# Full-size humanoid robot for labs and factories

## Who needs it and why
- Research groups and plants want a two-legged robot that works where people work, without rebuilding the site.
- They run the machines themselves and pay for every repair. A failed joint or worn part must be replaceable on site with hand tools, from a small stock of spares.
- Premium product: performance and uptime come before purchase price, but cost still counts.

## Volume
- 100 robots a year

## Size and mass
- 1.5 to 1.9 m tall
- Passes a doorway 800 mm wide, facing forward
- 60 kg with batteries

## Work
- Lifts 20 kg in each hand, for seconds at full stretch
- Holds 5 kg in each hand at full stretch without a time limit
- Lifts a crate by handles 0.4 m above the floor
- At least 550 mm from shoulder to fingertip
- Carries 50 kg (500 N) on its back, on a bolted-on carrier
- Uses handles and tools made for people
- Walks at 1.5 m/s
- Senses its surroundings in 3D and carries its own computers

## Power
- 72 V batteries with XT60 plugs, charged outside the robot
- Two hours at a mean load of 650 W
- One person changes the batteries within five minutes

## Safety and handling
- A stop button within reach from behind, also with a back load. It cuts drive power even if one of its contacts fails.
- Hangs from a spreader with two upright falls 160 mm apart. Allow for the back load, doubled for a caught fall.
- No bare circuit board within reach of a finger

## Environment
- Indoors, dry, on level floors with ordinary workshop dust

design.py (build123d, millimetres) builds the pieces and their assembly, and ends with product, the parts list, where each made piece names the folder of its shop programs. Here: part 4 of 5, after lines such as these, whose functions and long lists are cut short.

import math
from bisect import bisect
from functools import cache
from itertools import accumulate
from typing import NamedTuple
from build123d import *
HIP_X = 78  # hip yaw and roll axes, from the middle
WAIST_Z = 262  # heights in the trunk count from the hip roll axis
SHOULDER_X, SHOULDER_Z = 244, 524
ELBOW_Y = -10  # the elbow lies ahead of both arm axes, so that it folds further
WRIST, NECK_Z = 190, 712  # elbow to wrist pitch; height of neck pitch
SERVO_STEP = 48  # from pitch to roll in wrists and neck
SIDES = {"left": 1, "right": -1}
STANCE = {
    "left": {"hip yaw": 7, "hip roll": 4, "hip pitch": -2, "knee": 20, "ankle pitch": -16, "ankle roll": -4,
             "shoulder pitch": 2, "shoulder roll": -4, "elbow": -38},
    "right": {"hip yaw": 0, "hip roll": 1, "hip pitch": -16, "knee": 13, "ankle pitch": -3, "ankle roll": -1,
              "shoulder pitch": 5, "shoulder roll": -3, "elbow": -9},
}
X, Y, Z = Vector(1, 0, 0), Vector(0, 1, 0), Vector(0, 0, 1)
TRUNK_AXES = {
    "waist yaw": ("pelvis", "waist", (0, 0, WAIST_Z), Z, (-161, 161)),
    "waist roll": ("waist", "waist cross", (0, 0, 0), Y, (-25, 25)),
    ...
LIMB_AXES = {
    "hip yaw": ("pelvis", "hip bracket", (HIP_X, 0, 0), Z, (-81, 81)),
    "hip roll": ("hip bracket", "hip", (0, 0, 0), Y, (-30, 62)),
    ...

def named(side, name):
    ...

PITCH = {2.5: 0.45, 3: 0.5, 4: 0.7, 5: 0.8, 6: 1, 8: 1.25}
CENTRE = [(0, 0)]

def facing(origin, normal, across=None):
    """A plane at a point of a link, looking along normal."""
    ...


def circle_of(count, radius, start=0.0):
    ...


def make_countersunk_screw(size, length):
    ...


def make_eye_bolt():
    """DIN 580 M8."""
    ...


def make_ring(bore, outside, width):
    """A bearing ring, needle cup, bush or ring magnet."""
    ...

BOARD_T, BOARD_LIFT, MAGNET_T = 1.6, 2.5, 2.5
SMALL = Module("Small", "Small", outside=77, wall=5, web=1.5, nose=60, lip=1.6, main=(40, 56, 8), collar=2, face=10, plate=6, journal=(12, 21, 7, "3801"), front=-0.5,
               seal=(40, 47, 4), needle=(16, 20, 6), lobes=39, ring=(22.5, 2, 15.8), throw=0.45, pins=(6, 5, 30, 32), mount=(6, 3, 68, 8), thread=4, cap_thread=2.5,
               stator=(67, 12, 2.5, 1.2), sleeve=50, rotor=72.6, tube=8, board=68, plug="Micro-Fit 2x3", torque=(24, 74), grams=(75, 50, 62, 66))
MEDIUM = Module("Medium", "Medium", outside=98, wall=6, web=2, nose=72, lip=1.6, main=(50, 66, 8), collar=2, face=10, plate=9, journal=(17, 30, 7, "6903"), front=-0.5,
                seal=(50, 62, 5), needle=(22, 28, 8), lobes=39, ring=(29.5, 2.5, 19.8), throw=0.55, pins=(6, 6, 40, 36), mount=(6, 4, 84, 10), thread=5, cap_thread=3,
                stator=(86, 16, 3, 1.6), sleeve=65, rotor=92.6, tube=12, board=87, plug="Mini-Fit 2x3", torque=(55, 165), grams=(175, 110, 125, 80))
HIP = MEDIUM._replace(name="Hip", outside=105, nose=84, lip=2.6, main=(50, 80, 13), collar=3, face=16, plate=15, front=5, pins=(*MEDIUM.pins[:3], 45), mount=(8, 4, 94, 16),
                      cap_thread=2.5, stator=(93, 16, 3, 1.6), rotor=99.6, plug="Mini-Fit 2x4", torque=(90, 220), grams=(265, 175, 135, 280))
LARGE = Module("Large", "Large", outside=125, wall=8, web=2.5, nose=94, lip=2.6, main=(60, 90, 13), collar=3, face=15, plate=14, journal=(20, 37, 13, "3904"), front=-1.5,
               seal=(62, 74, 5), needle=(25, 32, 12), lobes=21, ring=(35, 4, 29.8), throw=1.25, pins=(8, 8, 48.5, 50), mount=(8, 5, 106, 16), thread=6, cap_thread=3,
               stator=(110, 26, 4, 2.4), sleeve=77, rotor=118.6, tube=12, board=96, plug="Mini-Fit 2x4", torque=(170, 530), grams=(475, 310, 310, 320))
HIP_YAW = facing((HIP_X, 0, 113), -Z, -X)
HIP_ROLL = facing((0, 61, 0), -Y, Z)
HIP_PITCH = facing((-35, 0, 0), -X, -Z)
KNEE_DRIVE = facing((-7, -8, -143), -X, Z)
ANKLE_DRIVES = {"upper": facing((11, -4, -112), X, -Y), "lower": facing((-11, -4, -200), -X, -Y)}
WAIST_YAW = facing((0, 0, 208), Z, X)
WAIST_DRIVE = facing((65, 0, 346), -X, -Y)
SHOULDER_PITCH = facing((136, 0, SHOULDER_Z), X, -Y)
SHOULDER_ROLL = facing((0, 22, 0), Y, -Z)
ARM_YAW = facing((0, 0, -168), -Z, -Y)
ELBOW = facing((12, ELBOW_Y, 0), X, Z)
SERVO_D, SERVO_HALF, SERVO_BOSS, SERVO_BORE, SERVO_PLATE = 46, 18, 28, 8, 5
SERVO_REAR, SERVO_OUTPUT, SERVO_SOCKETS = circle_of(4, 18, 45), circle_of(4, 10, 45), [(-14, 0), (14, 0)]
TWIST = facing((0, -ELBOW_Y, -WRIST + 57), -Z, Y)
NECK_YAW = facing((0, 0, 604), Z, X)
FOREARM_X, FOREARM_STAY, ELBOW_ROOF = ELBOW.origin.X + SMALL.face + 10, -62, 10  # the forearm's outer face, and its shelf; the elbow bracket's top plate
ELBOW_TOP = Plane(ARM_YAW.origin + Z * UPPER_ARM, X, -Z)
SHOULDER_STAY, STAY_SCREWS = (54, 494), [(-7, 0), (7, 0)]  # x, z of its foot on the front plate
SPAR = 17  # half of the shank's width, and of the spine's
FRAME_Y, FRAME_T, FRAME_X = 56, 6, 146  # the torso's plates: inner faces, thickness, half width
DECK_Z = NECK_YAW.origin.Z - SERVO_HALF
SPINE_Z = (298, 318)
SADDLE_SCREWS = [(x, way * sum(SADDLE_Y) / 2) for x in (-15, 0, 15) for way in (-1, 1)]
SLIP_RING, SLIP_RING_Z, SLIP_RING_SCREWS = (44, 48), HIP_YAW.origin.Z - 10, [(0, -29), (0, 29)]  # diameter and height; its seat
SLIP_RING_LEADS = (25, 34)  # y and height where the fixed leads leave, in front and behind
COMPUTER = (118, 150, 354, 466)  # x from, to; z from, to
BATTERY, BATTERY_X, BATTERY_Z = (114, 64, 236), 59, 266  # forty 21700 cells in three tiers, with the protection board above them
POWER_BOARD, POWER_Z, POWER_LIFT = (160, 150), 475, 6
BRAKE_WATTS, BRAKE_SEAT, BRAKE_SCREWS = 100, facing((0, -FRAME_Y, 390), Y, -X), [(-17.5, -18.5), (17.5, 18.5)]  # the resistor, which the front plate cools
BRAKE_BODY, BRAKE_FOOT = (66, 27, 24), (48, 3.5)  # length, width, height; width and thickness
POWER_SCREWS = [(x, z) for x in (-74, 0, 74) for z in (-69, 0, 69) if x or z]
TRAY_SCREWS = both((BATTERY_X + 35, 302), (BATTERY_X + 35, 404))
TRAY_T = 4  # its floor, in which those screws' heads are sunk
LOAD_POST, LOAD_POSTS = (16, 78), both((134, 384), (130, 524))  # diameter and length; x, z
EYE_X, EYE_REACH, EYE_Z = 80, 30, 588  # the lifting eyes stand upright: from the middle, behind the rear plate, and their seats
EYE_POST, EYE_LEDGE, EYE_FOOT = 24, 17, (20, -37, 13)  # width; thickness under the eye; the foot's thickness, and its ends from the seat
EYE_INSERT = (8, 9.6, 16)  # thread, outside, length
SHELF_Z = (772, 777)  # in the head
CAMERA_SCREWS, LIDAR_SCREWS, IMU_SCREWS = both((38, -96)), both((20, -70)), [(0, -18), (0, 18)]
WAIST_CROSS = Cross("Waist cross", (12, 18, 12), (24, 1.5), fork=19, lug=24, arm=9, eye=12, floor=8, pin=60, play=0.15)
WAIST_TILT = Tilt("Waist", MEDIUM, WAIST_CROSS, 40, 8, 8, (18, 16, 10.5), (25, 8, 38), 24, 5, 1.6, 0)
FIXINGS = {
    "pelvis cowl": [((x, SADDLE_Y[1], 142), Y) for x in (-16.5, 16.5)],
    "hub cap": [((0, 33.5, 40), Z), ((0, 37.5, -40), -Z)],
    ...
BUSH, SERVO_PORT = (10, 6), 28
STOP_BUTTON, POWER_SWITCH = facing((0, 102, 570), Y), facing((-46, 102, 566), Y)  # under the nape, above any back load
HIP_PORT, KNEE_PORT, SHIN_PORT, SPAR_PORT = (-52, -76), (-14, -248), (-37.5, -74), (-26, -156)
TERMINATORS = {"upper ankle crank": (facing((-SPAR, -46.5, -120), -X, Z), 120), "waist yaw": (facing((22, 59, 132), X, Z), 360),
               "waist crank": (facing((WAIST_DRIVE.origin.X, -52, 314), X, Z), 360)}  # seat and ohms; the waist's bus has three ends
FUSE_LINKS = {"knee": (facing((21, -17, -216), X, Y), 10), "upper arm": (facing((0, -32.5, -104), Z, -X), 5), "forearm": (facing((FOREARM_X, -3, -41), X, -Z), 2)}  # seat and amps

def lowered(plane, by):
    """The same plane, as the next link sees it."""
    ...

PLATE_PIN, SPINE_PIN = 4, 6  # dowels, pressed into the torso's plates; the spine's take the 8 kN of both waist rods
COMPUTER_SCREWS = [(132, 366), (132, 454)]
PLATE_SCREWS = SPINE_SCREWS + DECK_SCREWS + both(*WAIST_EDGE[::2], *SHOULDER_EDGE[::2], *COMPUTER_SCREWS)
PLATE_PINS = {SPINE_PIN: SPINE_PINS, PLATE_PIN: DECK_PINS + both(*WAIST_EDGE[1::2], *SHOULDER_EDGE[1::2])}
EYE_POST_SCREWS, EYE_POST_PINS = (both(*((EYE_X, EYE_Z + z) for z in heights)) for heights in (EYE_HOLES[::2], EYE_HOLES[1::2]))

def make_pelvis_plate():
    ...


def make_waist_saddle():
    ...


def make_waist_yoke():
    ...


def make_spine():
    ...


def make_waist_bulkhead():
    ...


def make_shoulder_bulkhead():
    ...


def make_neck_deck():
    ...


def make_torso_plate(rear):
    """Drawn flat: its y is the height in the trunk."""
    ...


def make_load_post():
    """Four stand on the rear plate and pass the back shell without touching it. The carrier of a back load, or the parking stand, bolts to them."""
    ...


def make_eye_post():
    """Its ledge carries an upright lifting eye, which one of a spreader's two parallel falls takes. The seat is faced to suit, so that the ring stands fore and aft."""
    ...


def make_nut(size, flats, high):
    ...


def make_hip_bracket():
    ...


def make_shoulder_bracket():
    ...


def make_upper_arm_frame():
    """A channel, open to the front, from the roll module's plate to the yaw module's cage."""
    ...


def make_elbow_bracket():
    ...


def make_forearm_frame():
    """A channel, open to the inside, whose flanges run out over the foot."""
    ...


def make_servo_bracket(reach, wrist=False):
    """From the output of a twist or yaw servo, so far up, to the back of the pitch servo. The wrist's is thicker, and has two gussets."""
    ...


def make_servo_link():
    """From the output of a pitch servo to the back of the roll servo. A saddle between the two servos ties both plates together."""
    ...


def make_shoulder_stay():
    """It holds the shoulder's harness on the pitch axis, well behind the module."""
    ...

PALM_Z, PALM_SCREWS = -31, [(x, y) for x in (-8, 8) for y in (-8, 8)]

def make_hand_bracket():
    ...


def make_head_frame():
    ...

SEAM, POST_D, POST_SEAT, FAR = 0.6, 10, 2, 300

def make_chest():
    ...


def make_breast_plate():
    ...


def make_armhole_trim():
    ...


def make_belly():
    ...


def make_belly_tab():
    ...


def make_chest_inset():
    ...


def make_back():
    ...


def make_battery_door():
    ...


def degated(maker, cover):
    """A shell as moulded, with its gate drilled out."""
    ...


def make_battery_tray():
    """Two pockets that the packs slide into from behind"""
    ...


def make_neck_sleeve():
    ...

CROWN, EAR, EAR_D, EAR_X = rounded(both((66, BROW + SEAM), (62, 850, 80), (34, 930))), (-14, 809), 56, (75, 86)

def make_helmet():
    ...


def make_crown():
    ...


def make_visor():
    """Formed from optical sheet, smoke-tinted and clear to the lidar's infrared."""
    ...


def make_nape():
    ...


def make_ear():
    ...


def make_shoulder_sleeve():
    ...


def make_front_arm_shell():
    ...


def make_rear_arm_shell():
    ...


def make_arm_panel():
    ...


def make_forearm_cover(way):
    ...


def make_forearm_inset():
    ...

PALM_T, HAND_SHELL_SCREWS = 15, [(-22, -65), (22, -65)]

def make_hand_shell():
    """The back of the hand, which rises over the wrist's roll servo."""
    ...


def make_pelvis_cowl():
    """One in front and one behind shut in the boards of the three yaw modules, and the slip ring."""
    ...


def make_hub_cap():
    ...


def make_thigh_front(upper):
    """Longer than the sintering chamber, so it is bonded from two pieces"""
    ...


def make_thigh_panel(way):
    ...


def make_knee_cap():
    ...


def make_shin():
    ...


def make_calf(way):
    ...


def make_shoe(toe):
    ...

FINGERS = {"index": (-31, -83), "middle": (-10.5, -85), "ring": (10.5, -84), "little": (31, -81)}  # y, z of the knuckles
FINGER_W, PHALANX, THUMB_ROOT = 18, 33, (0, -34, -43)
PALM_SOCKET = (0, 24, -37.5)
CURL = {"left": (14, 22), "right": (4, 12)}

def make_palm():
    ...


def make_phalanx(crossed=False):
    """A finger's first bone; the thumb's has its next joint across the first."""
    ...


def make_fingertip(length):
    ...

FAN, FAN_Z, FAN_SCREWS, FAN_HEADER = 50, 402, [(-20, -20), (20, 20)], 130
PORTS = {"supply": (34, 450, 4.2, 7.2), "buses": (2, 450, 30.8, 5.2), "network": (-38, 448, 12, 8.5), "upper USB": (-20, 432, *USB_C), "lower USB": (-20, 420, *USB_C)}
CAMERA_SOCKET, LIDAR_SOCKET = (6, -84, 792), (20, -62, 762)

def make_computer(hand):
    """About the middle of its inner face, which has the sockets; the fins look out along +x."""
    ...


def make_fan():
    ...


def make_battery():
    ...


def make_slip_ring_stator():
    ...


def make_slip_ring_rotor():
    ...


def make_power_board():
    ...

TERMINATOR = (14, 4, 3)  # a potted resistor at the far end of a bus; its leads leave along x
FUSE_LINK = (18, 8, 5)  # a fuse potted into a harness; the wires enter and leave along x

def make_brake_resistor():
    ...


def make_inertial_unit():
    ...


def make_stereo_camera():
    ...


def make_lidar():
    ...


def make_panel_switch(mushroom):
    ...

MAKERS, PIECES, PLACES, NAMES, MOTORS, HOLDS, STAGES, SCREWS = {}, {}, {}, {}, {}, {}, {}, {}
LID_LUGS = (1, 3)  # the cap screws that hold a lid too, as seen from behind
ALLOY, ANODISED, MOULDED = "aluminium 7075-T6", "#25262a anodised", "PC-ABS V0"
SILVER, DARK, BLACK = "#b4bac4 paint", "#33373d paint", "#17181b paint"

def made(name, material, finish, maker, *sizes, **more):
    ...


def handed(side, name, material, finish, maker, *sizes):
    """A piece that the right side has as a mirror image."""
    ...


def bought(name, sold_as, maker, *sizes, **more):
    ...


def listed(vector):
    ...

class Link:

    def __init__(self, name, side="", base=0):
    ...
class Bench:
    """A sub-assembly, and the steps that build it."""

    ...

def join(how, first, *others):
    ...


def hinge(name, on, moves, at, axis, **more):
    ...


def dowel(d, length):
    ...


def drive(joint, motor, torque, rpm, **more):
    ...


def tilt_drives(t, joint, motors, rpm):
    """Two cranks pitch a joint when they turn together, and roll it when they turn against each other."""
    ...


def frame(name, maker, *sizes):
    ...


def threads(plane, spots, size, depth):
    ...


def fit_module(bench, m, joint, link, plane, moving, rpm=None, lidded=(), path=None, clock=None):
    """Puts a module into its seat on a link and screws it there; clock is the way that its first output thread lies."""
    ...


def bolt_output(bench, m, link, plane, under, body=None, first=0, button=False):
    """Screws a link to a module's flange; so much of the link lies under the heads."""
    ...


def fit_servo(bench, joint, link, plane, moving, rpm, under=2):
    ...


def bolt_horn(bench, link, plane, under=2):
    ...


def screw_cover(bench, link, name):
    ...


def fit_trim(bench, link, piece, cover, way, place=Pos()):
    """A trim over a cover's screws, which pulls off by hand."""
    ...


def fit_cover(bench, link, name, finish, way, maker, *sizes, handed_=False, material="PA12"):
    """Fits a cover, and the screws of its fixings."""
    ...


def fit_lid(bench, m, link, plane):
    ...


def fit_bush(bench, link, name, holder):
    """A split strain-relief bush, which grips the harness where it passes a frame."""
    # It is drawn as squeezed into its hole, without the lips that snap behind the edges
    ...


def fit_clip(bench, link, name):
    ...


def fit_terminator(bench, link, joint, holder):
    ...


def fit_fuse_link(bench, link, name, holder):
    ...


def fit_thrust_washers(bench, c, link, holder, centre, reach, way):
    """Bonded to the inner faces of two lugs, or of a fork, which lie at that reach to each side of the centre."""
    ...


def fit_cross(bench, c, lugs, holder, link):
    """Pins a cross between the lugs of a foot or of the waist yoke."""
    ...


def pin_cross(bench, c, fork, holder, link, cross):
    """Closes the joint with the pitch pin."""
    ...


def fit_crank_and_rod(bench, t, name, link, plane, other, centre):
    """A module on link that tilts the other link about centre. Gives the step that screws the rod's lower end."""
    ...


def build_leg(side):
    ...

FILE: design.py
def build_hand(side):
    """A bought hand: ten small drives sit in its palm and fingers."""
    hand, bench, turn_of, curl = Link("hand", side), Bench(f"{side} hand"), SIDES[side], CURL[side]
    sold_as = "five-fingered robot hand, 10 servo actuators, 72 V, CAN"
    piece = lambda name, grams, maker, *sizes, **more: bought(name, sold_as, maker, *sizes, **{"material": "aluminium", "finish": SILVER, "grams": grams, **more})
    holes = threads(Plane.XY.offset(PALM_Z), PALM_SCREWS, 3, 7) + threads(Plane.YZ.offset(PALM_T), HAND_SHELL_SCREWS, 3, 2 * PALM_T)
    palm = bench.fit(piece("Palm", 300, make_palm, finish=DARK, threads=holes), hand)

    def bone(name, kind, on, root, place, way, limits):
        body = f"{side} {name}"
        MOTORS[body] = [root, bench.put(kind, body, hand.place * place, along_with=True)]
        hinge(body, on, body, (hand.place * place).position, Plane(hand.place * place).y_dir * way, range=list(limits))
        drive(body, body, (1.2, 3), 40)
        return body, MOTORS[body][1]

    for finger, (y, z) in FINGERS.items():
        first = Pos(0, y, z) * Rot(0, turn_of * curl[0], 0)
        knuckle = bone(f"{finger} finger", piece("Phalanx", 28, make_phalanx), hand.name, palm, first, turn_of, (-curl[0], 85 - curl[0]))
        second = first * Pos(0, 0, -PHALANX) * Rot(0, turn_of * curl[1], 0)
        bone(f"{finger} fingertip", piece("Fingertip", 20, make_fingertip, 43), *knuckle, second, turn_of, (-curl[1], 85 - curl[1]))
    first = Pos(THUMB_ROOT) * Rot(-90, 0, 0)
    root = bone("thumb", piece("Thumb base", 28, make_phalanx, True), hand.name, palm, first, turn_of, (0, 85))
    second = first * Pos(0, 0, -PHALANX) * Rot(0, 0, 90) * Rot(0, -78, 0)
    bone("thumb tip", piece("Thumb", 30, make_fingertip, 70), *root, second, -1, (-70, 8))
    bench.fit(frame("Hand bracket", make_hand_bracket), hand)
    bench.screws(3, 8, hand.name, hand.plane(Plane.XY.offset(PALM_Z + 2)), PALM_SCREWS)
    return bench


def build_forearm(side):
    forearm, wrist, link, hand = (Link(name, side) for name in ("forearm", "wrist", "wrist link", "hand"))
    cuff = Bench(f"{side} wrist")
    cuff.fit(handed(side, "servo link", ALLOY, "aluminium", make_servo_link), link)
    fit_servo(cuff, "wrist roll", link, facing((0, 0, -SERVO_STEP), -Y), "hand", 100)
    cuff.take(build_hand(side), hand.way(-Y))
    bolt_horn(cuff, hand, facing((0, 0, 0), -Y))
    bench = Bench(f"{side} forearm")
    bone = bench.fit(handed(side, "forearm frame", ALLOY, ANODISED, make_forearm_frame), forearm)
    fit_bush(bench, forearm, "forearm", bone)
    fit_bush(bench, forearm, "forearm stay", bone)
    fit_fuse_link(bench, forearm, "forearm", bone)
    fit_servo(bench, "forearm twist", forearm, TWIST, "wrist", 100, under=8)
    reach = WRIST + TWIST.origin.Z - SERVO_HALF
    fit_bush(bench, wrist, "wrist", bench.fit(frame("Wrist bracket", make_servo_bracket, reach, True), wrist, -Z, Plane.XY))
    bolt_horn(bench, wrist, facing((0, 0, reach + SERVO_HALF), -Z), SERVO_PLATE)
    fit_servo(bench, "wrist pitch", wrist, facing((0, 0, 0), X), "wrist link", 100)
    bench.take(cuff, wrist.way(X))
    bolt_horn(bench, link, facing((0, 0, 0), X))
    return bench


def build_arm(side):
    arm, bracket, forearm = (Link(name, side) for name in ("upper arm", "elbow bracket", "forearm"))
    bench = Bench(f"{side} arm")
    bone = bench.fit(handed(side, "upper arm frame", ALLOY, ANODISED, make_upper_arm_frame), arm)
    fit_bush(bench, arm, "upper arm", bone)
    fit_fuse_link(bench, arm, "upper arm", bone)
    fit_module(bench, SMALL, "arm yaw", arm, ARM_YAW, "elbow bracket", 100, path=[arm.way(Z * 14), arm.way(Y * -100)], clock=bracket.way(ELBOW_TOP.x_dir))
    fit_module(bench, MEDIUM, "shoulder roll", arm, SHOULDER_ROLL, "shoulder", 100)
    fit_bush(bench, bracket, "elbow bracket", bench.fit(handed(side, "elbow bracket", ALLOY, ANODISED, make_elbow_bracket), bracket, -Z))
    bolt_output(bench, SMALL, bracket, ELBOW_TOP, 3, first=1)
    fit_module(bench, SMALL, "elbow", bracket, ELBOW, "forearm", 100, lidded=LID_LUGS)
    bench.take(build_forearm(side), forearm.way(X))
    bolt_output(bench, SMALL, forearm, lowered(ELBOW, Y * ELBOW_Y), 3)
    dress_forearm(bench, side)
    return bench


def build_neck(torso):
    neck, nape = Link("neck"), Link("nape")
    bench = Bench("neck")
    bench.fit(frame("Neck deck", make_neck_deck), torso)
    fit_servo(bench, "neck yaw", torso, NECK_YAW, "neck", 60)
    reach = NECK_Z - NECK_YAW.origin.Z - SERVO_HALF
    bench.fit(frame("Neck bracket", make_servo_bracket, reach), neck, Z, Rot(0, 180, 0))
    bolt_horn(bench, neck, lowered(NECK_YAW, Z * NECK_Z), SERVO_PLATE)
    fit_servo(bench, "neck pitch", neck, facing((0, 0, 0), -X), "nape", 60)
    bench.fit(handed("left", "servo link", ALLOY, "aluminium", make_servo_link), nape, -X, Rot(0, 180, 0))
    bolt_horn(bench, nape, facing((0, 0, 0), -X))
    fit_servo(bench, "neck roll", nape, facing((0, 0, SERVO_STEP), -Y, -X), "head", 60)
    return bench


def fit_head(bench):
    head, case = Link("head", base=NECK_Z + SERVO_STEP), {"material": "aluminium", "finish": BLACK}
    under, over = facing((0, 0, SHELF_Z[0]), -Z, -X), Plane.XY.offset(SHELF_Z[1])
    fit_cover(bench, Link("torso", base=WAIST_Z), "neck sleeve", BLACK, Z, make_neck_sleeve)
    bench.fit(frame("Head frame", make_head_frame), head, -Y)
    bolt_horn(bench, head, facing((0, 0, NECK_Z + SERVO_STEP), -Y))
    bench.fit(bought("Lidar", "solid-state 3D lidar 64 x 44 x 44, USB", make_lidar, grams=170, threads=threads(over.offset(-5), LIDAR_SCREWS, 3, 7), **case), head, -Y)
    bench.screws(3, 10, head.name, head.plane(over), LIDAR_SCREWS)
    bench.fit(bought("Stereo camera", "stereo depth camera 90 x 25 x 24, USB", make_stereo_camera, grams=75, threads=threads(under.offset(-5), CAMERA_SCREWS, 3, 7), **case), head)
    bench.screws(3, 10, head.name, head.plane(under), CAMERA_SCREWS)
    wire_now(bench, "head")


def pin_plate(bench, torso, plate, face, pins=PLATE_PINS):
    """Presses the dowels in, flush with that face of the plate."""
    face = torso.plane(face)
    for d, spots in pins.items():
        join("press", plate, *bench.put(dowel(d, 2 * FRAME_T), torso.name, [face.location * Pos(u, v, -2 * FRAME_T) for u, v in spots], face.z_dir, 20))


def eye_seats(torso):
    return [torso.plane(Plane((x, FRAME_Y + FRAME_T + EYE_REACH, EYE_Z))) for x in (EYE_X, -EYE_X)]


def fit_eye_posts(bench, torso):
    inner, (size, outside, long) = facing((0, FRAME_Y, 0), -Y), EYE_INSERT
    pin_plate(bench, torso, NAMES["rear plate"], inner, {PLATE_PIN: EYE_POST_PINS})
    bench.put(frame("Eye post", make_eye_post), torso.name, [at.location * Pos(0, -EYE_REACH) for at in eye_seats(torso)], torso.way(Y))
    bench.screws(6, 16, torso.name, torso.plane(inner), EYE_POST_SCREWS, button=True)
    helices = [{"male": male, "d": d, "pitch": PITCH[size], "from": [0, 0, long], "to": [0, 0, 0]} for male, d in ((True, outside), (False, size))]
    insert = bought("Thread insert", f"screw-locking wire thread insert M{size} x {long}, DIN 8140", make_ring, *EYE_INSERT,
                    material="stainless steel 304", finish="steel", grams=2, threads=helices)
    bench.put(insert, torso.name, [at.offset(-(EYE_LEDGE + long) / 2) for at in eye_seats(torso)], torso.way(Z), long + 5)


def build_torso(torso):
    """Gives the bench, the spine, and the steps that screw the waist rods to the yoke."""
    bench, closes, rear, front = Bench("torso"), [], facing((0, FRAME_Y + FRAME_T, 0), Y, -X), facing((0, -FRAME_Y - FRAME_T, 0), -Y)
    pin_plate(bench, torso, bench.fit(frame("Rear plate", make_torso_plate, True), torso, place=rear.offset(-FRAME_T)), rear)
    outside, inside = (lambda spots, y=y, way=way: [torso.plane(facing((x, y, z), way)) for x, z in spots] for y, way in ((FRAME_Y + FRAME_T, Y), (FRAME_Y, -Y)))
    bench.put(frame("Load post", make_load_post), torso.name, outside(LOAD_POSTS), torso.way(Y))
    screw = bought("Countersunk screw M6x20", "ISO10642 M6x20", make_countersunk_screw, 6, 20, finish="blackened steel")
    bench.put(screw, torso.name, [plane.offset(-0.08) for plane in inside(LOAD_POSTS)], torso.way(-Y), 25)
    fit_eye_posts(bench, torso)
    spine = bench.fit(frame("Spine", make_spine), torso, -Y)
    fit_thrust_washers(bench, WAIST_CROSS, torso, spine, Z * WAIST_Z, X * WAIST_CROSS.fork, -Z)
    fit_clip(bench, torso, "spine")
    bench.fit(bought("Inertial unit", "inertial measurement unit, 6 axes, USB", make_inertial_unit, material="aluminium", finish="aluminium", grams=25), torso, Z, Pos(0, 0, SPINE_Z[1]))
    bench.screws(3, 8, torso.name, torso.plane(Plane.XY.offset(SPINE_Z[1] + 2)), IMU_SCREWS)
    board = facing((0, FRAME_Y - POWER_LIFT, POWER_Z), -Y)
    spacer = bought("Board spacer", f"aluminium spacer 3.2 x 6 x {POWER_LIFT}", make_ring, 3.2, 6, POWER_LIFT, material="aluminium", finish="aluminium", grams=0.3)
    bench.put(spacer, torso.name, [torso.plane(board).location * Pos(u, v, -POWER_LIFT) for u, v in POWER_SCREWS], torso.way(-Y))
    bench.fit(made("Power board", "FR4", "green", make_power_board), torso, -Y, board)
    bench.screws(3, 12, torso.name, torso.plane(board.offset(BOARD_T)), POWER_SCREWS, button=True)
    middle, wide = sum(COMPUTER[2:]) / 2, COMPUTER[1] - COMPUTER[0]
    holes = threads(facing((wide, 0, FAN_Z - middle), X), FAN_SCREWS, 3, 8)
    holes += [hole for x, z in COMPUTER_SCREWS for way in (Y, -Y) for hole in threads(facing(Vector(x - COMPUTER[0], 0, z - middle) + way * FRAME_Y, way), CENTRE, 4, 8)]
    for side, (name, sold_as) in zip(SIDES, (("Graphics computer", "embedded graphics computer, 12 V 30 W"), ("Motion computer", "x86 box computer with 6 CAN ports and a digital input, 12 V 28 W"))):
        half, unit = Link("torso", side, WAIST_Z), Bench(f"{side} waist drive")
        bulkhead = unit.fit(frame("Waist bulkhead", make_waist_bulkhead), half, place=Plane(WAIST_DRIVE.origin, X, Z))
        fit_terminator(unit, half, "waist crank", bulkhead)
        closes.append(fit_crank_and_rod(unit, WAIST_TILT, "waist", half, WAIST_DRIVE, Link("waist", side), Z * WAIST_Z))
        bench.take(unit, path=[half.way(Y * -14), half.way(X * 5), half.way(Y * -120)])  # its rod passes outside the spine's fork
        unit = Bench(f"{side} shoulder drive")
        unit.fit(frame("Shoulder bulkhead", make_shoulder_bulkhead), half, place=Plane(SHOULDER_PITCH.origin, X, Z))
        fit_module(unit, MEDIUM, "shoulder pitch", half, SHOULDER_PITCH, "shoulder", 100)
        bench.take(unit, torso.way(-Y))
        NAMES[f"{side} computer"] = bench.fit(bought(name, sold_as, make_computer, SIDES[side], material="aluminium", finish=DARK, grams=480, threads=holes), half, -Y, Plane((COMPUTER[0], 0, middle), X, Z))
        fan = facing((COMPUTER[1], 0, FAN_Z), X, Y * SIDES[side])
        bench.fit(bought("Fan", "axial fan 50 x 50 x 10, 12 V 1.2 W, 18 m3/h", make_fan, material="PBT", finish="black plastic", grams=18), half, X, fan)
        bench.screws(3, 16, torso.name, half.plane(fan.offset(10)), FAN_SCREWS, button=True)
    bench.take(build_neck(torso), torso.way(-Y))
    bench.screws(4, 12, torso.name, torso.plane(rear), PLATE_SCREWS, button=True)
    wire_now(bench, "torso")
    lid = Bench("front plate")
    pin_plate(lid, torso, lid.fit(frame("Front plate", make_torso_plate, False), torso, -Y, front.offset(-FRAME_T)), front)
    sold_as = f"aluminium-clad wirewound brake resistor 1.5 ohm {BRAKE_WATTS} W, 1 kJ a pulse, with leads"
    lid.fit(bought("Brake resistor", sold_as, make_brake_resistor, material="aluminium", finish="aluminium", grams=115), torso, Y, BRAKE_SEAT)
    lid.screws(4, 8, torso.name, torso.plane(BRAKE_SEAT.offset(BRAKE_FOOT[1])), BRAKE_SCREWS)
    for side in SIDES:
        half, (x, z) = Link("torso", side, WAIST_Z), SHOULDER_STAY
        stay = lid.fit(made("Shoulder stay", "PA12", "black plastic", make_shoulder_stay), half, Y, Plane((x, 0, 0), X * SIDES[side], Z))
        lid.screws(3, 8, torso.name, half.plane(facing((x, 2 - FRAME_Y, z), Y)), STAY_SCREWS, button=True)
        fit_bush(lid, half, "shoulder stay", stay)
    bench.take(lid, torso.way(-Y))
    bench.screws(4, 12, torso.name, torso.plane(front), PLATE_SCREWS, button=True)
    wire_now(bench, "front plate")
    bench.fit(made("Battery tray", "PA12", "black plastic", make_battery_tray), torso, Y)
    bench.screws(4, 8, torso.name, torso.plane(rear.offset(TRAY_T - 2.3)), TRAY_SCREWS, button=True)
    return bench, spine, closes


def build_trunk(bench):
    pelvis, waist, torso = Link("pelvis"), Link("waist"), Link("torso", base=WAIST_Z)
    bench.fit(frame("Pelvis plate", make_pelvis_plate), pelvis)
    sold_as, foot = "capsule slip ring {} x {}, four rings 40 A and two 15 A, 250 V, and six for CAN, with leads and rubber drive sleeve".format(*SLIP_RING), Plane.XY.offset(SLIP_RING_Z)
    bench.fit(bought("Slip ring stator", sold_as, make_slip_ring_stator, material="aluminium", finish="aluminium", grams=120), pelvis, Z, foot)
    rotor = bought("Slip ring rotor", sold_as, make_slip_ring_rotor, material="PBT, gold-plated rings", finish="black plastic", grams=35)
    NAMES["slip ring rotor"] = bench.put(rotor, waist.name, pelvis.plane(foot), along_with=True)
    bench.screws(3, 8, pelvis.name, pelvis.plane(foot.offset(3)), SLIP_RING_SCREWS)
    for side in SIDES:
        fit_module(bench, HIP, "hip yaw", Link("pelvis", side), HIP_YAW, "hip bracket", 110)
    wire_now(bench, "pelvis")
    column = Bench("waist")
    fit_terminator(column, pelvis, "waist yaw", column.fit(frame("Waist saddle", make_waist_saddle), pelvis))
    fit_module(column, HIP, "waist yaw", pelvis, WAIST_YAW, "waist", 60)
    yoke = column.fit(frame("Waist yoke", make_waist_yoke), waist)
    bolt_output(column, HIP, waist, lowered(WAIST_YAW, Z * WAIST_Z), 4)
    fit_bush(column, waist, "yoke", yoke)
    cross = fit_cross(column, WAIST_CROSS, waist, yoke, Link("waist cross"))
    bench.take(column, Z)
    join("press", NAMES["waist yaw tube"], NAMES["slip ring rotor"])
    bench.screws(5, 20, pelvis.name, pelvis.plane(facing((0, 0, HIP_YAW.origin.Z - 8), -Z)), SADDLE_SCREWS)
    trunk, spine, closes = build_torso(torso)
    bench.take(trunk, Z)
    pin_cross(bench, WAIST_CROSS, torso, spine, Link("waist cross"), cross)
    tilt_drives(WAIST_TILT, "waist", [f"{side} waist crank" for side in SIDES], 60)
    for close in closes:
        close(bench)


def limb_cover(bench, side, link, *rest):
    return fit_cover(bench, Link(link, side), *rest, handed_=True)


def wire_now(bench, stage):
    """The harnesses of this stage are laid after the bench's last step."""
    STAGES[stage] = bench.steps[-1]["put"][0]


def dress_leg(bench, side):
    wire_now(bench, f"{side} leg")
    limb_cover(bench, side, "thigh", "knee cap", SILVER, -Y, make_knee_cap)
    limb_cover(bench, side, "thigh", "inner thigh", BLACK, -X, make_thigh_panel, -1)
    limb_cover(bench, side, "shank", "shin", SILVER, -Y, make_shin)
    limb_cover(bench, side, "shank", "inner calf", BLACK, -X, make_calf, -1)
    limb_cover(bench, side, "shank", "outer calf", BLACK, X, make_calf, 1)
    fit_cover(bench, Link("foot", side), "toe cap", DARK, -Y, make_shoe, True)
    fit_cover(bench, Link("foot", side), "heel cap", DARK, Y, make_shoe, False)


def dress_forearm(bench, side):
    wire_now(bench, f"{side} arm")
    fit_lid(bench, SMALL, Link("elbow bracket", side), ELBOW)
    limb_cover(bench, side, "forearm", "inner forearm", SILVER, -X, make_forearm_cover, -1)
    limb_cover(bench, side, "forearm", "outer forearm", SILVER, X, make_forearm_cover, 1)
    fit_trim(bench, Link("forearm", side), handed(side, "forearm inset", "PA12", DARK, make_forearm_inset), "outer forearm", X)
    hand, seat_x = Link("hand", side), PALM_T + POST_SEAT
    bench.fit(made("Hand shell", "PA12", SILVER, make_hand_shell), hand, X, Plane.XY)
    bench.screws(3, 8, hand.name, hand.plane(facing((seat_x, 0, HAND_SHELL_SCREWS[0][1]), X)), [(y, 0) for y, _ in HAND_SHELL_SCREWS], button=True)


def fit_legs(bench):
    for side in SIDES:
        bracket, hip = Link("hip bracket", side), Link("hip", side)
        fit_bush(bench, bracket, "hip bracket", bench.fit(handed(side, "hip bracket", ALLOY, ANODISED, make_hip_bracket), bracket, -Z))
        bolt_output(bench, HIP, bracket, lowered(HIP_YAW, X * HIP_X), 4)
        fit_clip(bench, bracket, "hip")
        fit_module(bench, HIP, "hip roll", bracket, HIP_ROLL, "hip", 110, lidded=LID_LUGS)
        bench.take(build_leg(side), hip.way(-Y), 200)
        bolt_output(bench, HIP, hip, HIP_ROLL, 4)
    wire_now(bench, "hips")
    pelvis = Link("pelvis")
    for way in (1, -1):
        bench.fit(made("Pelvis cowl", "PA12", BLACK, make_pelvis_cowl), pelvis, Y * way, Rot(0, 0, 90 - 90 * way), 200)
        for (x, y, z), _ in FIXINGS["pelvis cowl"]:
            bench.screws(3, 8, pelvis.name, pelvis.plane(facing((x, way * (y + POST_SEAT), z), Y * way)), CENTRE, button=True)
    for side in SIDES:
        fit_lid(bench, HIP, Link("hip bracket", side), HIP_ROLL)
        fit_lid(bench, LARGE, Link("thigh", side), HIP_PITCH)
        join("glue", *(limb_cover(bench, side, "thigh", name, SILVER, -Y, make_thigh_front, name == "thigh top") for name in ("thigh front", "thigh top")))
        limb_cover(bench, side, "hip", "hub cap", BLACK, -Y, make_hub_cap)
        limb_cover(bench, side, "thigh", "outer thigh", BLACK, X, make_thigh_panel, 1)


def fit_arms(bench):
    for side, way in SIDES.items():
        shoulder = Link("shoulder", side)
        fit_bush(bench, shoulder, "shoulder", bench.fit(frame("Shoulder bracket", make_shoulder_bracket), shoulder, X, Rot(0, 90 - 90 * way, 0)))
        bolt_output(bench, MEDIUM, shoulder, lowered(SHOULDER_PITCH, (SHOULDER_X, 0, SHOULDER_Z)), 4)
        limb_cover(bench, side, "shoulder", "shoulder sleeve", BLACK, X, make_shoulder_sleeve)
        bench.take(build_arm(side), shoulder.way(-Y), 200)
        bolt_output(bench, MEDIUM, shoulder, SHOULDER_ROLL, 4)
    wire_now(bench, "shoulders")
    for side in SIDES:
        limb_cover(bench, side, "upper arm", "front arm shell", SILVER, -Y, make_front_arm_shell)
        limb_cover(bench, side, "upper arm", "rear arm shell", SILVER, Y, make_rear_arm_shell)
        limb_cover(bench, side, "upper arm", "arm panel", BLACK, (X - Y).normalized(), make_arm_panel)

def dress_trunk(bench):
    torso, head = Link("torso", base=WAIST_Z), Link("head", base=NECK_Z + SERVO_STEP)
    pack = bought("Battery", "lithium-ion battery pack 72 V 9 Ah with protection board, thermistor and fuse", make_battery, material="lithium cells", finish=DARK, grams=3200)
    for side, way in SIDES.items():
        NAMES[f"{side} battery"] = bench.fit(pack, torso, Y, Pos(way * BATTERY_X, FRAME_Y + FRAME_T + TRAY_T, BATTERY_Z))
    wire_now(bench, "batteries")
    back = Bench("back")
    back.fit(made("Back", MOULDED, SILVER, degated, make_back, "back"), torso)
    thread = lambda male, end: [{"male": male, "d": 16, "pitch": 1, "from": [0, 0, 0], "to": [0, 0, end]}]
    for name, sold_as, finish, plane in (("Stop button", "latching mushroom stop switch with plug-in contact block, M16, 2 NC, 125 V DC", "#c0281e plastic", STOP_BUTTON),
                                         ("Power switch", "latching push switch with plug-in contact block, M16, 2 A 125 V DC", "black plastic", POWER_SWITCH)):
        back.fit(bought(name, sold_as, make_panel_switch, plane is STOP_BUTTON, material="PA6", finish=finish, grams=25, threads=thread(True, -12)), torso, Y, plane)
        back.fit(bought("Panel nut", "panel nut M16 x 1", make_nut, 16, 19, 3, material="brass", finish="nickel", grams=3, threads=thread(False, 3)), torso, -Y, plane.offset(-6))
    bench.take(back, torso.way(Y), 200)
    screw_cover(bench, torso, "back")
    eye = bought("Lifting eye", "lifting eye bolt DIN 580 M8", make_eye_bolt, material="steel", finish="blackened steel", grams=50,
                 threads=[{"male": True, "d": 8, "pitch": PITCH[8], "from": [0, 0, 0], "to": [0, 0, -13]}])
    bench.put(eye, torso.name, eye_seats(torso), torso.way(Z))
    fit_cover(bench, torso, "battery door", DARK, Y, make_battery_door, material=MOULDED)
    belly = fit_cover(bench, torso, "belly", DARK, -Y, degated, make_belly, "belly", material=MOULDED)
    fit_trim(bench, torso, made("Chest inset", "PA12", SILVER, make_chest_inset), "belly", -Y)
    join("glue", belly, *(fit_cover(bench, Link("torso", side, WAIST_Z), "belly tab", "#dfe3e8 paint", -Y, make_belly_tab, handed_=True) for side in SIDES))
    chest = Bench("chest")
    join("glue", chest.fit(made("Chest", MOULDED, SILVER, degated, make_chest, "chest"), torso),
         *(fit_cover(chest, Link("torso", side, WAIST_Z), "armhole trim", BLACK, X, make_armhole_trim, handed_=True) for side in SIDES))
    bench.take(chest, torso.way(-Y), 200)
    screw_cover(bench, torso, "chest")
    fit_trim(bench, torso, made("Breast plate", "PA12", SILVER, make_breast_plate), "chest", -Y)
    fit_cover(bench, head, "nape", BLACK, Y, make_nape)
    helmet = fit_cover(bench, head, "helmet", SILVER, -Y, make_helmet)
    fit_cover(bench, head, "crown", SILVER, Z, make_crown)
    join("glue", helmet, fit_cover(bench, head, "visor", "#141018 plastic", -Y, make_visor, material="acrylic"))
    for way in (X, -X):
        fit_trim(bench, head, made("Ear", "PA12", SILVER, make_ear), "helmet", way, facing(way * EAR_X[0] + Vector(0, *EAR), way))


def list_axes():
    for side, axes in (("", TRUNK_AXES), ("left", LIMB_AXES), ("right", LIMB_AXES)):
        for joint, (parent, link, _, axis, limits) in axes.items():
            moved, angle = Link(link, side), STANCE.get(side, {}).get(joint, 0)
            hinge(named(side, joint), named(side, parent), moved.name, moved.home.origin, moved.way(axis) * SIDES.get(side, 1), range=[v - angle for v in limits])


ROBOT = Bench("robot")
list_axes()
build_trunk(ROBOT)
fit_legs(ROBOT)
fit_head(ROBOT)
fit_arms(ROBOT)
dress_trunk(ROBOT)

# ---------------------------------------------------------------- wiring
# Rails. PACK: two 72 V 9 Ah packs, each behind a T30 A fuse and an ideal diode: they share the load as their voltages meet, and no current ever flows into one.
#     The packs are charged outside the robot. XT60: pin 1, at the chamfered end, is minus.
#   12 V: from PACK through the power switch, two converters of 3.3 A, one for each computer; these run on after a stop. Switched off, all else is dead.
#   +72V: from PACK through a contactor and then six soft-starting transistors. Each of the stop button's two contacts holds one of these on; 30 A, 140 A for a jump's 0.2 s.
#     Braking lifts this rail to 89 V, where a chopper puts the 1.5 ohm resistor across it: 5 kW in pulses, 100 W in the mean, after a stop too.
#     The motion computer reads the stop on its run input, and has all drivers brake.
#     Time-lag branch fuses, which pass three times their rating for a stroke's half second: each leg 30 A; each arm and waist crank 12.5 A; waist yaw 10 A; neck 2 A.
#     Where a chain goes on in smaller plugs or wires it is fused again: 10 A after the knee's board, 5 A after the shoulder roll's, 2 A after the elbow's.
#     A leg's supply has three AWG18 and three 13 A contacts a pole as far as the knee: 35 A without end, or 24 in both legs at once. The drivers hold a stroke to 90 A.
#     The branches of both legs and the waist yaw cross that joint on a slip ring.
# Each of the 23 modules' motors is soldered to the driver board on its back, which reads the rotor's and the output's ring magnet.
#   Supply and CAN go from board to board: hip yaw, roll, pitch, knee, lower and upper ankle crank; shoulder pitch, roll, arm yaw, elbow,
#   and on to the three wrist servos and the hand; the three neck servos. The waist's three boards have a branch each. No joint has a brake.
#   All wires are fine-stranded. Shoulder pitch, arm yaw and forearm twist wind theirs up on 90 to 110 of their axes, between two bushes: 1700 degrees a metre at most.
# CAN is a twisted pair beside the supply. In the narrow bores of arms and neck all wires are twisted together instead, with the pair's two opposite each other.
# Six CAN buses end at the motion computer, with the inertial unit on USB. Camera and lidar hang on the graphics computer's USB,
#   each fan on its computer's header, and Ethernet joins the two. Resistors end the legs' and the waist's buses; servos and hands have their own.
HARNESSES = []
BUS_PINS = {4: ("+72V", "GND", "CAN_H", "CAN_L"), 6: ("+72V", "GND", "CAN_H", "+72V", "GND", "CAN_L"),
            8: ("+72V", "+72V", "GND", "CAN_H", "+72V", "GND", "GND", "CAN_L")}
BUSES = ("LEFT_LEG", "RIGHT_LEG", "LEFT_ARM", "RIGHT_ARM", "WAIST", "NECK")
CAN, COLOURS = ("CAN_H", "CAN_L"), {"+72V": "red", "GND": "black", "CAN_H": "yellow", "CAN_L": "green"}
SOCKETS = [f"{side} {name}" for name in ("battery", "leg", "arm", "waist", "computer") for side in SIDES] + ["waist", "neck", "stop", "buses", "switch", "brake"]  # of the power board
PAIR, HEAVY = {"kind": "2xAWG26 twisted pair torsion cable PTFE", "d": 1.75}, {"amps": 13}  # for CAN; the legs' plugs have high-current contacts
CUT = {  # free lengths between plugs and holds
    "waist top": [70], "waist shaft": [115, 76], "left leg supply": [70], "right leg supply": [65], "waist supply": [75], "leg drive": [80], "waist drive": [80],
    "neck": [80], "neck pitch": [190], "neck roll": [145], "buses": [150], "ethernet": [115, 115], "inertial unit": [150], "stereo camera": [435],
    "lidar": [440], "computer": [85], "fan": [70], "stop button": [110], "power switch": [115], "battery": [75, 100], "left waist crank": [140], "right waist crank": [150],
    "waist yaw terminator": [70], "waist crank terminator": [85], "upper ankle crank terminator": [60], "brake": [150, 65],
    "hip roll": [192, 98], "left hip loop": [130, 335, 110], "right hip loop": [130, 355, 110], "knee": [120], "knee fuse": [85, 90], "knee loop": [85, 290, 80, 90], "ankle": [90, 75],
    "arm": [115], "shoulder": [115, 145, 195], "upper arm fuse": [100], "upper arm": [95], "elbow": [120, 120, 70], "forearm fuse": [140], "forearm": [43, 49],
    "wrist pitch": [90, 120, 41], "wrist roll": [150], "hand": [70],
}


def power_socket(name):
    return {"board": NAMES["power board"], "ref": f"J{SOCKETS.index(name) + 1}", "keyed": "by label and length"}


def socket(link, on, by, at, out, row, **more):
    return {"on": on, "by": by, "at": listed(link.point(at)), "out": listed(link.way(out)), "row": listed(link.way(row)), **more}


def led(link, *points):
    return [listed(link.point(point)) for point in points]


def tied(link, bar, at, along):
    return {"tie": NAMES[bar], "at": listed(link.point(at)), "along": listed(link.way(along))}


def taped(link, face, at, along):
    return {"by": "tape", "on": NAMES[face], "at": listed(link.point(at)), "along": listed(link.way(along))}


def module_plug(link, m, joint, plane, toward, threaded=False):
    """The plug on that side of a driver board, and if threaded the way from it out through the cable tube."""
    plane, (x, y), top = link.plane(plane), m.socket, m.board_seat - BOARD_T
    y *= math.copysign(1, plane.y_dir.dot(link.way(toward)))
    way = [(x + m.tube + 9, 0.6 * y, top - 7), (12, 0.1 * y, top - 14), (0, 0, top - 6), (0, 0, m.rim), (0, 0, m.face)]
    end = {"board": NAMES[named(link.side, f"{joint} board")], "ref": "J2" if y > 0 else "J1", "fitted_in_place": True, "keyed": "both sockets are alike", "ways": m.ways}
    return [end | HEAVY if m.ways == 8 else end, *(listed(plane.from_local_coords(point)) for point in way * threaded)]


def servo_plug(link, joint, plane, toward, threaded=False):
    x = math.copysign(SERVO_SOCKETS[1][0], plane.x_dir.dot(toward))
    way = [(0.8 * x, 0, -SERVO_HALF - 11), (0.2 * x, 0, -SERVO_HALF - 11), (0, 0, -SERVO_HALF), (0, 0, SERVO_HALF + 2)]
    end = socket(link, MOTORS[named(link.side, joint)][0], "JST PH 4", plane.from_local_coords((x, 0, -SERVO_HALF)), -plane.z_dir, plane.y_dir,
                 fitted_in_place=True, keyed="both sockets are alike", ways=4)
    return [end, *led(link, *(plane.from_local_coords(point) for point in way * threaded))]


def fuse_leads(link, name, way, ways):
    """Where the wires enter a fuse link (-1) or leave it (1), in two rows."""
    plane, across = FUSE_LINKS[name][0], ways // 2
    spot = lambda y, z: plane.from_local_coords((way * FUSE_LINK[0] / 2, y, FUSE_LINK[2] / 2 + z))
    pins = {str(k + 1): listed(link.point(spot(1.8 * (k % across - (across - 1) / 2), 1.8 * (k // across - 0.5)))) for k in range(ways)}
    return [socket(link, NAMES[f"{link.side} {name} fuse"], "lead", spot(0, 0), plane.x_dir * way, plane.y_dir, pins=pins, ways=ways)]


def laid(name, stops):
    """A run through these ends, holds and points, with its free lengths."""
    lengths = iter(CUT.get(name) or CUT.get(name.removeprefix("left ").removeprefix("right "), ()))
    return [item for stop in stops[:-1] for item in ([stop, next(lengths, 0)] if isinstance(stop, str) else [stop])] + stops[-1:]


def braided(run):
    return {"via": run, "cover": "braid"}


def plain(end):
    return {word: value for word, value in end.items() if word != "ways"}


def harness(name, after, way, conduit=0, twisted=False, **conductors):
    """From the first plug of the way, past its points and holds, to the last. Single wires lie in a braid, or between two holds in a conduit of that bore, or are twisted."""
    holds = {f"hold {k}": stop for k, stop in enumerate(way) if isinstance(stop, dict) and 0 < k < len(way) - 1}
    run = laid(name, ["a", *(f"hold {k}" if isinstance(stop, dict) else stop for k, stop in enumerate(way[1:-1], 1)), "b"])
    runs = [{"via": run, "cover": "twisted, braid"} if twisted else braided(run) if "wires" in conductors else run]
    if conduit:
        first, last = map(run.index, holds)
        runs = [braided(run[:first + 1]), {"via": run[first:last + 1], "cover": f"conduit {conduit}"}, braided(run[last:])]
    HARNESSES.append({"name": name.capitalize(), "after": STAGES[after], "ends": {"a": plain(way[0]), "b": plain(way[-1])}, "holds": holds, "runs": runs, **conductors})


def twisted_pair(a, b, nets, pins):
    """A CAN pair; pins are those of the high and of the low line, each at both ends."""
    return PAIR | {"from": a, "to": b, "cores": [[net, str(i), str(j), COLOURS[line], 0.05] for net, line, (i, j) in zip(nets, CAN, pins)]}


def bus_wires(a, b, ways, gauge, amps, branch="", shift=0):
    """Supply and CAN; the supply has as many wires as both plugs have pins a pole. A branch starts at a fused socket of the power board."""
    label = branch.upper().replace(" ", "_")
    names = {"+72V": f"{label}_72V>+72V", **{line: f"{label if label in BUSES else 'WAIST'}{line[3:]}>{line}" for line in CAN}} if branch else {}
    pins = {net: [(i, j + shift) for i, j in zip(*([k + 1 for k, pin in enumerate(BUS_PINS[count]) if pin == net] for count in ways))] for net in COLOURS}
    wires = [[names.get(net, net), f"{a}.{i}", f"{b}.{j}", f"AWG{gauge} {COLOURS[net]} flex PTFE", round(amps / len(pins[net]), 2)] for net in ("+72V", "GND") for i, j in pins[net]]
    return {"wires": wires, "cables": [twisted_pair(a, b, [names.get(line, line) for line in CAN], [pins[line][0] for line in CAN])]}


def chain(name, after, amps, gauge, *parts, conduit=0):
    """A link of a daisy chain."""
    way = [stop for part in parts for stop in part]
    harness(name, after, way, conduit, **bus_wires("a", "b", (way[0]["ways"], way[-1]["ways"]), gauge, amps))


def cord(name, after, amps, gauge, *parts):
    """The same for arms and neck, with all wires twisted together."""
    way = [stop for part in parts for stop in part]
    bus = bus_wires("a", "b", (way[0]["ways"], way[-1]["ways"]), gauge, amps)
    pair = [[net, f"a.{i}", f"b.{j}", f"AWG24 {colour} flex PTFE", load] for net, i, j, colour, load in bus["cables"][0]["cores"]]
    harness(name, after, way, twisted=True, wires=bus["wires"] + pair)


def terminate(link, m, joint, plane, toward, after, *points):
    """The last board's free socket takes the resistor that ends the bus."""
    name, face = named(link.side, f"{joint} terminator"), TERMINATORS[joint][0]
    leads = socket(link, NAMES[name], "lead", face.offset(TERMINATOR[2] / 2).origin, face.x_dir, face.y_dir)
    harness(name, after, [*module_plug(link, m, joint, plane, toward), *led(link, *points), leads],
            cables=[twisted_pair("a", "b", CAN, [(BUS_PINS[m.ways].index(line) + 1, pin) for pin, line in enumerate(CAN, 1)])])


LEG_AMPS = 24


def wire_leg(side):
    pelvis, bracket, thigh, shank = (Link(name, side) for name in ("pelvis", "hip bracket", "thigh", "shank"))
    stage, hold = f"{side} leg", lambda name: [HOLDS[f"{side} {name}"]]
    later = lambda stops: [stop | {"after": STAGES["hips"]} for stop in stops]
    chain(f"{side} hip roll", "pelvis", LEG_AMPS, 18, module_plug(pelvis, HIP, "hip yaw", HIP_YAW, -Y, True), led(bracket, (0, 4, 80), (0, 22, 72)), later(hold("hip bracket")),
          led(bracket, (8, 84, 69), (20, 104, 54)), later(module_plug(bracket, HIP, "hip roll", HIP_ROLL, X)))
    chain(f"{side} hip loop", "hips", LEG_AMPS, 18, module_plug(bracket, HIP, "hip roll", HIP_ROLL, -X), led(bracket, (-24, 104, 50), (-38, 84, 56), (-57, 62, 30)), hold("hip"),
          led(bracket, (-58, 58, -70), (-44, 32, -135), (-14, -8, -148), (22, -36, -110)), hold("thigh"), led(thigh, (9, -52, -70), (21, -32, -58)),
          module_plug(thigh, LARGE, "hip pitch", HIP_PITCH, -Y), conduit=7)
    chain(f"{side} knee", stage, LEG_AMPS, 18, module_plug(thigh, LARGE, "hip pitch", HIP_PITCH, Y), led(thigh, (22, 22, -52), (48, 18, -80)),
          module_plug(thigh, LARGE, "knee crank", KNEE_DRIVE, Y))
    chain(f"{side} knee fuse", stage, 8, 18, module_plug(thigh, LARGE, "knee crank", KNEE_DRIVE, -Y),
          led(thigh, (51, -42, -110), (49, -58, -125)), [taped(thigh, f"{side} knee crank end cap", (KNEE_DRIVE.origin.X - LARGE.rim + LARGE.web + 3, -62, -159), Z)],
          led(thigh, (48, -54, -184), (38, -48, -210)), fuse_leads(thigh, "knee", -1, 8))
    chain(f"{side} knee loop", stage, 8, 20, fuse_leads(thigh, "knee", 1, 6), led(thigh, (23, 5, -226), (6, -6, -244)), hold("knee"),
          led(thigh, (-52, *KNEE_PORT), (-66, 6, -280), (-66, 30, -335)), led(shank, (-66, 8, -50), (-52, -34, -74)), hold("shank"),
          led(shank, (25, -38, -82)), [taped(shank, f"{side} shank frame", (SPAR + 2.4, -44, -112), Z)], led(shank, (24, -35, -146), (29, -37, -168)),
          module_plug(shank, SMALL, "lower ankle crank", ANKLE_DRIVES["lower"], Z))
    chain(f"{side} ankle", stage, 4, 20, module_plug(shank, SMALL, "lower ankle crank", ANKLE_DRIVES["lower"], -Z),
          led(shank, (26, -34, -208), (28, -31, -170)), hold("spar"), led(shank, (-SPAR, *SPAR_PORT), (-26, -31, -143)), module_plug(shank, SMALL, "upper ankle crank", ANKLE_DRIVES["upper"], -Z))
    terminate(shank, SMALL, "upper ankle crank", ANKLE_DRIVES["upper"], Z, stage, (-30, -42, -98))


def turned(link, flip, *points):
    """The neck is the wrist upside down."""
    return led(link, *((flip * x, y, flip * z) for x, y, z in points))


def wire_servos(side, links, joints, start, flip, amps, after):
    """From a twist or yaw servo, whose plug and way to its output are the start, through the pitch servo to the roll servo."""
    pitch, roll = facing((0, 0, 0), X * flip), facing((0, 0, -flip * SERVO_STEP), -Y, X * flip)
    port = [HOLDS[f"{side} wrist"]] if side else turned(links[0], flip, (-21, 0, SERVO_PORT))
    cord(named(side, joints[0]), after, amps, 24, start, turned(links[0], flip, (-7, 0, SERVO_PORT + 1)), port, turned(links[0], flip, (-30, 4, 19), (-29, 11, 6)),
          servo_plug(links[0], joints[0], pitch, Y))
    cord(named(side, joints[1]), after, amps - 0.4, 24, servo_plug(links[0], joints[0], pitch, -Y, True), turned(links[1], flip, (29, 3, -6), (29, 19, -24), (20, 32, -40)),
          servo_plug(links[1], joints[1], roll, X * flip))


def wire_arm(side):
    torso, stage, hold = Link("torso", side, WAIST_Z), f"{side} arm", lambda name: [HOLDS[f"{side} {name}"]]
    shoulder, arm, bracket, forearm, wrist, link, hand = (Link(name, side) for name in ("shoulder", "upper arm", "elbow bracket", "forearm", "wrist", "wrist link", "hand"))
    harness(f"{side} arm", "torso", [power_socket(f"{side} arm"), *led(torso, (46, 6, 542), (58, -22, 548), (76, -42, 548)), *module_plug(torso, MEDIUM, "shoulder pitch", SHOULDER_PITCH, Z)],
            **bus_wires("a", "b", (6, 6), 18, 6, f"{side} arm"))
    cord(f"{side} shoulder", "shoulders", 5, 20, module_plug(torso, MEDIUM, "shoulder pitch", SHOULDER_PITCH, -Z), led(torso, (82, -34, 498), (62, -24, 490), (42, -10, 502), (39, -2, 519)),
          hold("shoulder stay"), led(torso, (90, 0, SHOULDER_Z), (146, 0, SHOULDER_Z)), led(shoulder, (-80, 5, 0)), hold("shoulder"),
          led(shoulder, (-66, 40, 0), (-14, 40, 0)), module_plug(arm, MEDIUM, "shoulder roll", SHOULDER_ROLL, -X, True)[::-1])
    cord(f"{side} upper arm fuse", stage, 4, 20, module_plug(arm, MEDIUM, "shoulder roll", SHOULDER_ROLL, X), led(arm, (23, -24, -60), (24, -29, -92)), fuse_leads(arm, "upper arm", -1, 6))
    cord(f"{side} upper arm", stage, 4, 22, fuse_leads(arm, "upper arm", 1, 6), led(arm, (-19, -29, -98), (-12, -23, -93), (2, -20, -102), (7, -23, -118), (15, -27, -127)),
          module_plug(arm, SMALL, "arm yaw", ARM_YAW, X))
    cord(f"{side} elbow", stage, 3, 22, module_plug(arm, SMALL, "arm yaw", ARM_YAW, -X), led(arm, (-16, -25, -126), (-5, -14, -110), (-3, -17, -84), (0, -15, -65), (0, -4, -61)),
          hold("upper arm"), led(arm, (0, 0, -130), (0, 0, -172)), hold("elbow bracket"), led(bracket, (-4, 1, 50), (-22, 7, 42)), module_plug(bracket, SMALL, "elbow", ELBOW, Y))
    cord(f"{side} forearm fuse", stage, 1.8, 22, module_plug(bracket, SMALL, "elbow", ELBOW, -Y, True), led(forearm, (FOREARM_X + 3, -1, -10)), fuse_leads(forearm, "forearm", -1, 6))
    cord(f"{side} forearm", stage, 1.8, 24, fuse_leads(forearm, "forearm", 1, 4), led(forearm, (FOREARM_X + 3, -4, -64), (FOREARM_X + 6, -3, -77)), hold("forearm"),
          led(forearm, (7, -3, -91)), servo_plug(forearm, "forearm twist", TWIST, -Y))
    start = [*servo_plug(forearm, "forearm twist", TWIST, Y), *led(forearm, (0, 25, -90), (0, 25, -60), (0, 17, -51)), *hold("forearm stay"),
             *led(forearm, *(TWIST.origin + Z * z for z in (SERVO_HALF, -SERVO_HALF - 2)))]
    wire_servos(side, (wrist, link), ("wrist pitch", "wrist roll"), start, 1, 1.5, stage)
    cord(f"{side} hand", stage, 0.7, 24, servo_plug(link, "wrist roll", facing((0, 0, -SERVO_STEP), -Y), -X), led(hand, (-12, 38, -6), (-3, 42, -28)),
          [socket(hand, NAMES[f"{side} palm"], "JST PH 4", PALM_SOCKET, Y, X, ways=4)])


def computer_port(side, by, name, **more):
    y, z = PORTS[name][:2]
    return socket(Link("torso", side, WAIST_Z), NAMES[f"{side} computer"], by, (COMPUTER[0], y, z), -X, Y, **more)


def wire_trunk_side(side):
    torso, label = Link("torso", side, WAIST_Z), side.upper()
    harness(f"{side} waist crank", "torso", [power_socket(f"{side} waist"), *led(torso, (62, -4, 416), (90, -36, 406), (109, -40, 382)),
                                                 *module_plug(torso, MEDIUM, "waist crank", WAIST_DRIVE, Z)], **bus_wires("a", "b", (6, 6), 18, 4, f"{side} waist"))
    terminate(torso, MEDIUM, "waist crank", WAIST_DRIVE, -Z, "torso", (104, -46, 322), (84, -51, 330))
    pack = socket(torso, NAMES[f"{side} battery"], "XT60", (BATTERY_X, FRAME_Y + FRAME_T + TRAY_T + 38, BATTERY_Z + BATTERY[2]), Z, X, keyed="either pack serves")
    harness(f"{side} battery", "batteries", [pack, *led(torso, (68, 94, 534)), taped(torso, "rear plate", (88.4, FRAME_Y + FRAME_T / 2, 517), Y),
                                             *led(torso, (88, 30, 496), (76, 10, 470)), power_socket(f"{side} battery")],
            wires=[["GND", "a.1", "b.1", "AWG12 black PTFE", 15], [f"{label}_PACK", "a.2", "b.2", "AWG12 red PTFE", 15]])
    harness(f"{side} computer", "torso", [power_socket(f"{side} computer"), *led(torso, (72, 16, 488), (94, 30, 458)), computer_port(side, "Micro-Fit 2x1", "supply")],
            wires=[[f"{label}_12V", "a.1", "b.1", "AWG20 orange PTFE", 2.6], ["GND", "a.2", "b.2", "AWG20 black PTFE", 2.6]])
    lead = socket(torso, NAMES[f"{side} fan"], "lead", (COMPUTER[1] + 4, 0, FAN_Z - FAN / 2), -Z, Y)
    header = socket(torso, NAMES[f"{side} computer"], "JST PH 2", (FAN_HEADER, 0, COMPUTER[2]), -Z, Y)
    harness(f"{side} fan", "torso", [lead, *led(torso, (153, 0, 350), (142, 0, 338)), header],
            wires=[["FAN", "a.1", "b.1", "AWG26 red", 0.1], ["GND", "a.2", "b.2", "AWG26 black", 0.1]])


def wire_waist():
    """The slip ring's turning leads rise through the cable tube, which turns with them, to the power board; its fixed leads go to the three yaw boards."""
    torso, pelvis = Link("torso", base=WAIST_Z), Link("pelvis")
    holds = {"top": {"at": listed(torso.point(8, -12, 372)), "along": listed(torso.way(Z))}, "spine": HOLDS["spine"], "yoke": HOLDS["yoke"]}
    loop, top = led(Link("waist"), (30, -27, 22), (33, -31, 4), (24, -24, -11), (9, -9, -19)), SLIP_RING_Z + SLIP_RING[1]
    runs = [braided(laid("waist top", ["top", "spine"])), braided(laid("waist shaft", ["spine", *loop, "yoke", "rings"]))]
    pins = {str(k): listed(pelvis.point(x, y, top)) for k, (x, y) in enumerate(circle_of(8, 2.2) + circle_of(14, 4), 1)}
    ends, wires, cables = {"rings": socket(pelvis, NAMES["slip ring rotor"], "lead", (0, 0, top), Z, X, pins=pins)}, [], []
    branches = [(f"{side} leg", Link("pelvis", side), "hip yaw", HIP_YAW, 1, 8, 18, LEG_AMPS) for side in SIDES] + [("waist", pelvis, "waist yaw", WAIST_YAW, -1, 6, 20, 3)]
    for k, (name, link, joint, plane, way, ways, gauge, amps) in enumerate(branches):
        plug = f"{name} supply"
        ends[plug] = power_socket(name) | {"fitted_in_place": True} | (HEAVY if link.side else {})
        runs.append(braided(laid(plug, [plug, "top"])))
        branch = bus_wires(plug, "rings", (ways, ways), gauge, amps, name, 8 * k)
        wires, cables = wires + branch["wires"], cables + branch["cables"]
        leads = socket(link, NAMES["slip ring stator"], "lead", (7, way * SLIP_RING_LEADS[0], SLIP_RING_Z + SLIP_RING_LEADS[1]), Y * way, Z, pitch=2, ways=ways)
        points = [(20, 42, 146), (36, 30, 158)] if link.side else [(16, -43, 142), (33, -38, 158)]
        chain(f"{name} drive", "pelvis" if link.side else "hips", amps, gauge, [leads], led(link, *points), module_plug(link, HIP, joint, plane, Y * way))
    HARNESSES.append({"name": "Waist", "after": STAGES["hips"], "ends": ends, "holds": holds, "runs": runs, "wires": wires, "cables": cables})
    terminate(pelvis, HIP, "waist yaw", WAIST_YAW, Y, "hips", (29, 32, 165), (28, 50, 160))


def wire_trunk():
    torso, head = Link("torso", base=WAIST_Z), Link("head", base=NECK_Z + SERVO_STEP)
    harness("neck", "torso", [power_socket("neck"), *led(torso, (-14, 14, 542)), *servo_plug(torso, "neck yaw", NECK_YAW, -X)], **bus_wires("a", "b", (4, 4), 24, 1.2, "neck"))
    wire_servos("", (Link("neck"), Link("nape")), ("neck pitch", "neck roll"), servo_plug(torso, "neck yaw", NECK_YAW, X, True), -1, 0.8, "torso")
    leads = socket(torso, NAMES["brake resistor"], "lead", BRAKE_SEAT.from_local_coords((-BRAKE_BODY[0] / 2, 0, BRAKE_BODY[2] / 2)), X, Z, pitch=4)
    harness("brake", "front plate", [power_socket("brake"), *led(torso, (66, 16, 526), (58, 14, 490), (54, 12, 420)),
                                     taped(torso, "left waist bulkhead", (WAIST_DRIVE.origin.X - MEDIUM.plate - 2.4, 2, 395), (Y + Z).normalized()), *led(torso, (52, -16, 388), (47, -40, 389)), leads],
            wires=[[net, f"a.{pin}", f"b.{pin}", f"AWG16 {colour} PTFE", 8] for pin, (net, colour) in enumerate((("BRAKE", "black"), ("BRAKE_72V", "red")), 1)])
    for name, port, plane, nets in (("stop button", "stop", STOP_BUTTON, (("STOP", "red", 0.01), ("GND", "black", 0.01), ("COIL", "white", 0.25), ("COIL_FEED", "orange", 0.25))),
                                    ("power switch", "switch", POWER_SWITCH, (("STANDBY", "red", 1.2), ("ON", "orange", 1.2)))):
        x, _, z = plane.origin
        contact = socket(torso, NAMES[name], f"JST PH {len(nets)}", plane.offset(-28).origin, -Y, X)
        harness(name, "batteries", [power_socket(port), *led(torso, (x + 10, 26, z - 18), (x, 50, z), (x, 64, z)), contact],
                wires=[[net, f"a.{pin}", f"b.{pin}", f"AWG24 {colour}", amps] for pin, (net, colour, amps) in enumerate(nets, 1)])
    harness("buses", "torso", [power_socket("buses"), *led(torso, (-20, 0, 490), (-80, 2, 452)), computer_port("right", "JST PH 14", "buses")],
            cables=[twisted_pair("a", "b", [f"{bus}_{line}" for line in "HL"], [(2 * k + pin,) * 2 for pin in (1, 2)]) for k, bus in enumerate(BUSES)],
            wires=[[net, f"a.{pin}", f"b.{pin}", f"AWG26 {colour} PTFE", 0.01] for pin, (net, colour) in enumerate((("RUN", "white"), ("RUN_RETURN", "grey")), 2 * len(BUSES) + 1)])
    patch = lambda kind, d: [{"kind": kind, "d": d, "from": "a", "to": "b", "amps": 0.5}]
    harness("ethernet", "torso", [computer_port("left", "RJ45", "network"), tied(torso, "front plate", (0, 2.1 - FRAME_Y, 494), X), computer_port("right", "RJ45", "network")], cables=patch("slim Cat6 patch cable", 3.8))
    unit = socket(torso, NAMES["inertial unit"], "USB-C", (0, 0, SPINE_Z[1] + 14), Z, Y)
    harness("inertial unit", "torso", [unit, *led(torso, (-10, -10, 400), (-50, -20, 432)), computer_port("right", "USB-C", "upper USB")], cables=patch("USB cable", 3))
    for name, port, at, x, way in (("stereo camera", "upper USB", CAMERA_SOCKET, 6, [(6, -46, 776), (6, -38, 740)]),
                                   ("lidar", "lower USB", LIDAR_SOCKET, -6, [(-12, -46, 756), (-14, -33, 732)])):
        plug = socket(head, NAMES[name], "USB-C", at, Y, Z, exit=listed(head.way(-X))) if name == "lidar" else socket(head, NAMES[name], "USB-C", at, Y, X)
        harness(name, "head", [plug, *led(head, *way), *led(torso, (x, -36, 700), (3 * x, -34, 650), (x, -38, DECK_Z), (x + 20, -30, 500), (60, -20, PORTS[port][1] + 6)),
                                    computer_port("left", "USB-C", port, keyed="either port serves")], cables=patch("high-flex USB cable", 3))


wire_waist()
wire_trunk()
for body_side in SIDES:
    wire_trunk_side(body_side)
    wire_leg(body_side)
    wire_arm(body_side)


def posture(seconds, trunk, left, right):
    move = {joint: trunk.get(joint, 0) for joint in TRUNK_AXES}
    for side, angles in zip(SIDES, (left, right)):
        stance = STANCE[side]
        move |= {f"{side} {joint}": angles.get(joint, stance.get(joint, 0)) - stance.get(joint, 0) for joint in LIMB_AXES}
        move |= {f"{side} {finger} {bone}": angles.get("grip", 0) for finger in FINGERS for bone in ("finger", "fingertip")}
        move[f"{side} thumb"] = angles.get("grip", 0)
    return {"move": move, "seconds": seconds}


SWING = {"hip yaw": 10, "hip roll": -6, "hip pitch": -55, "knee": 98, "ankle pitch": -22, "ankle roll": 6, "shoulder pitch": 25, "shoulder roll": -10, "elbow": -20}
STRIDE = {"hip yaw": 0, "hip roll": 0, "hip pitch": -8, "knee": 14, "ankle pitch": -6, "ankle roll": 0, "shoulder pitch": -35, "shoulder roll": -10, "elbow": -70}
REACH = STRIDE | {"shoulder pitch": -55, "shoulder roll": -22, "arm yaw": -15, "elbow": -30, "forearm twist": 30, "wrist pitch": 12, "wrist roll": -20}
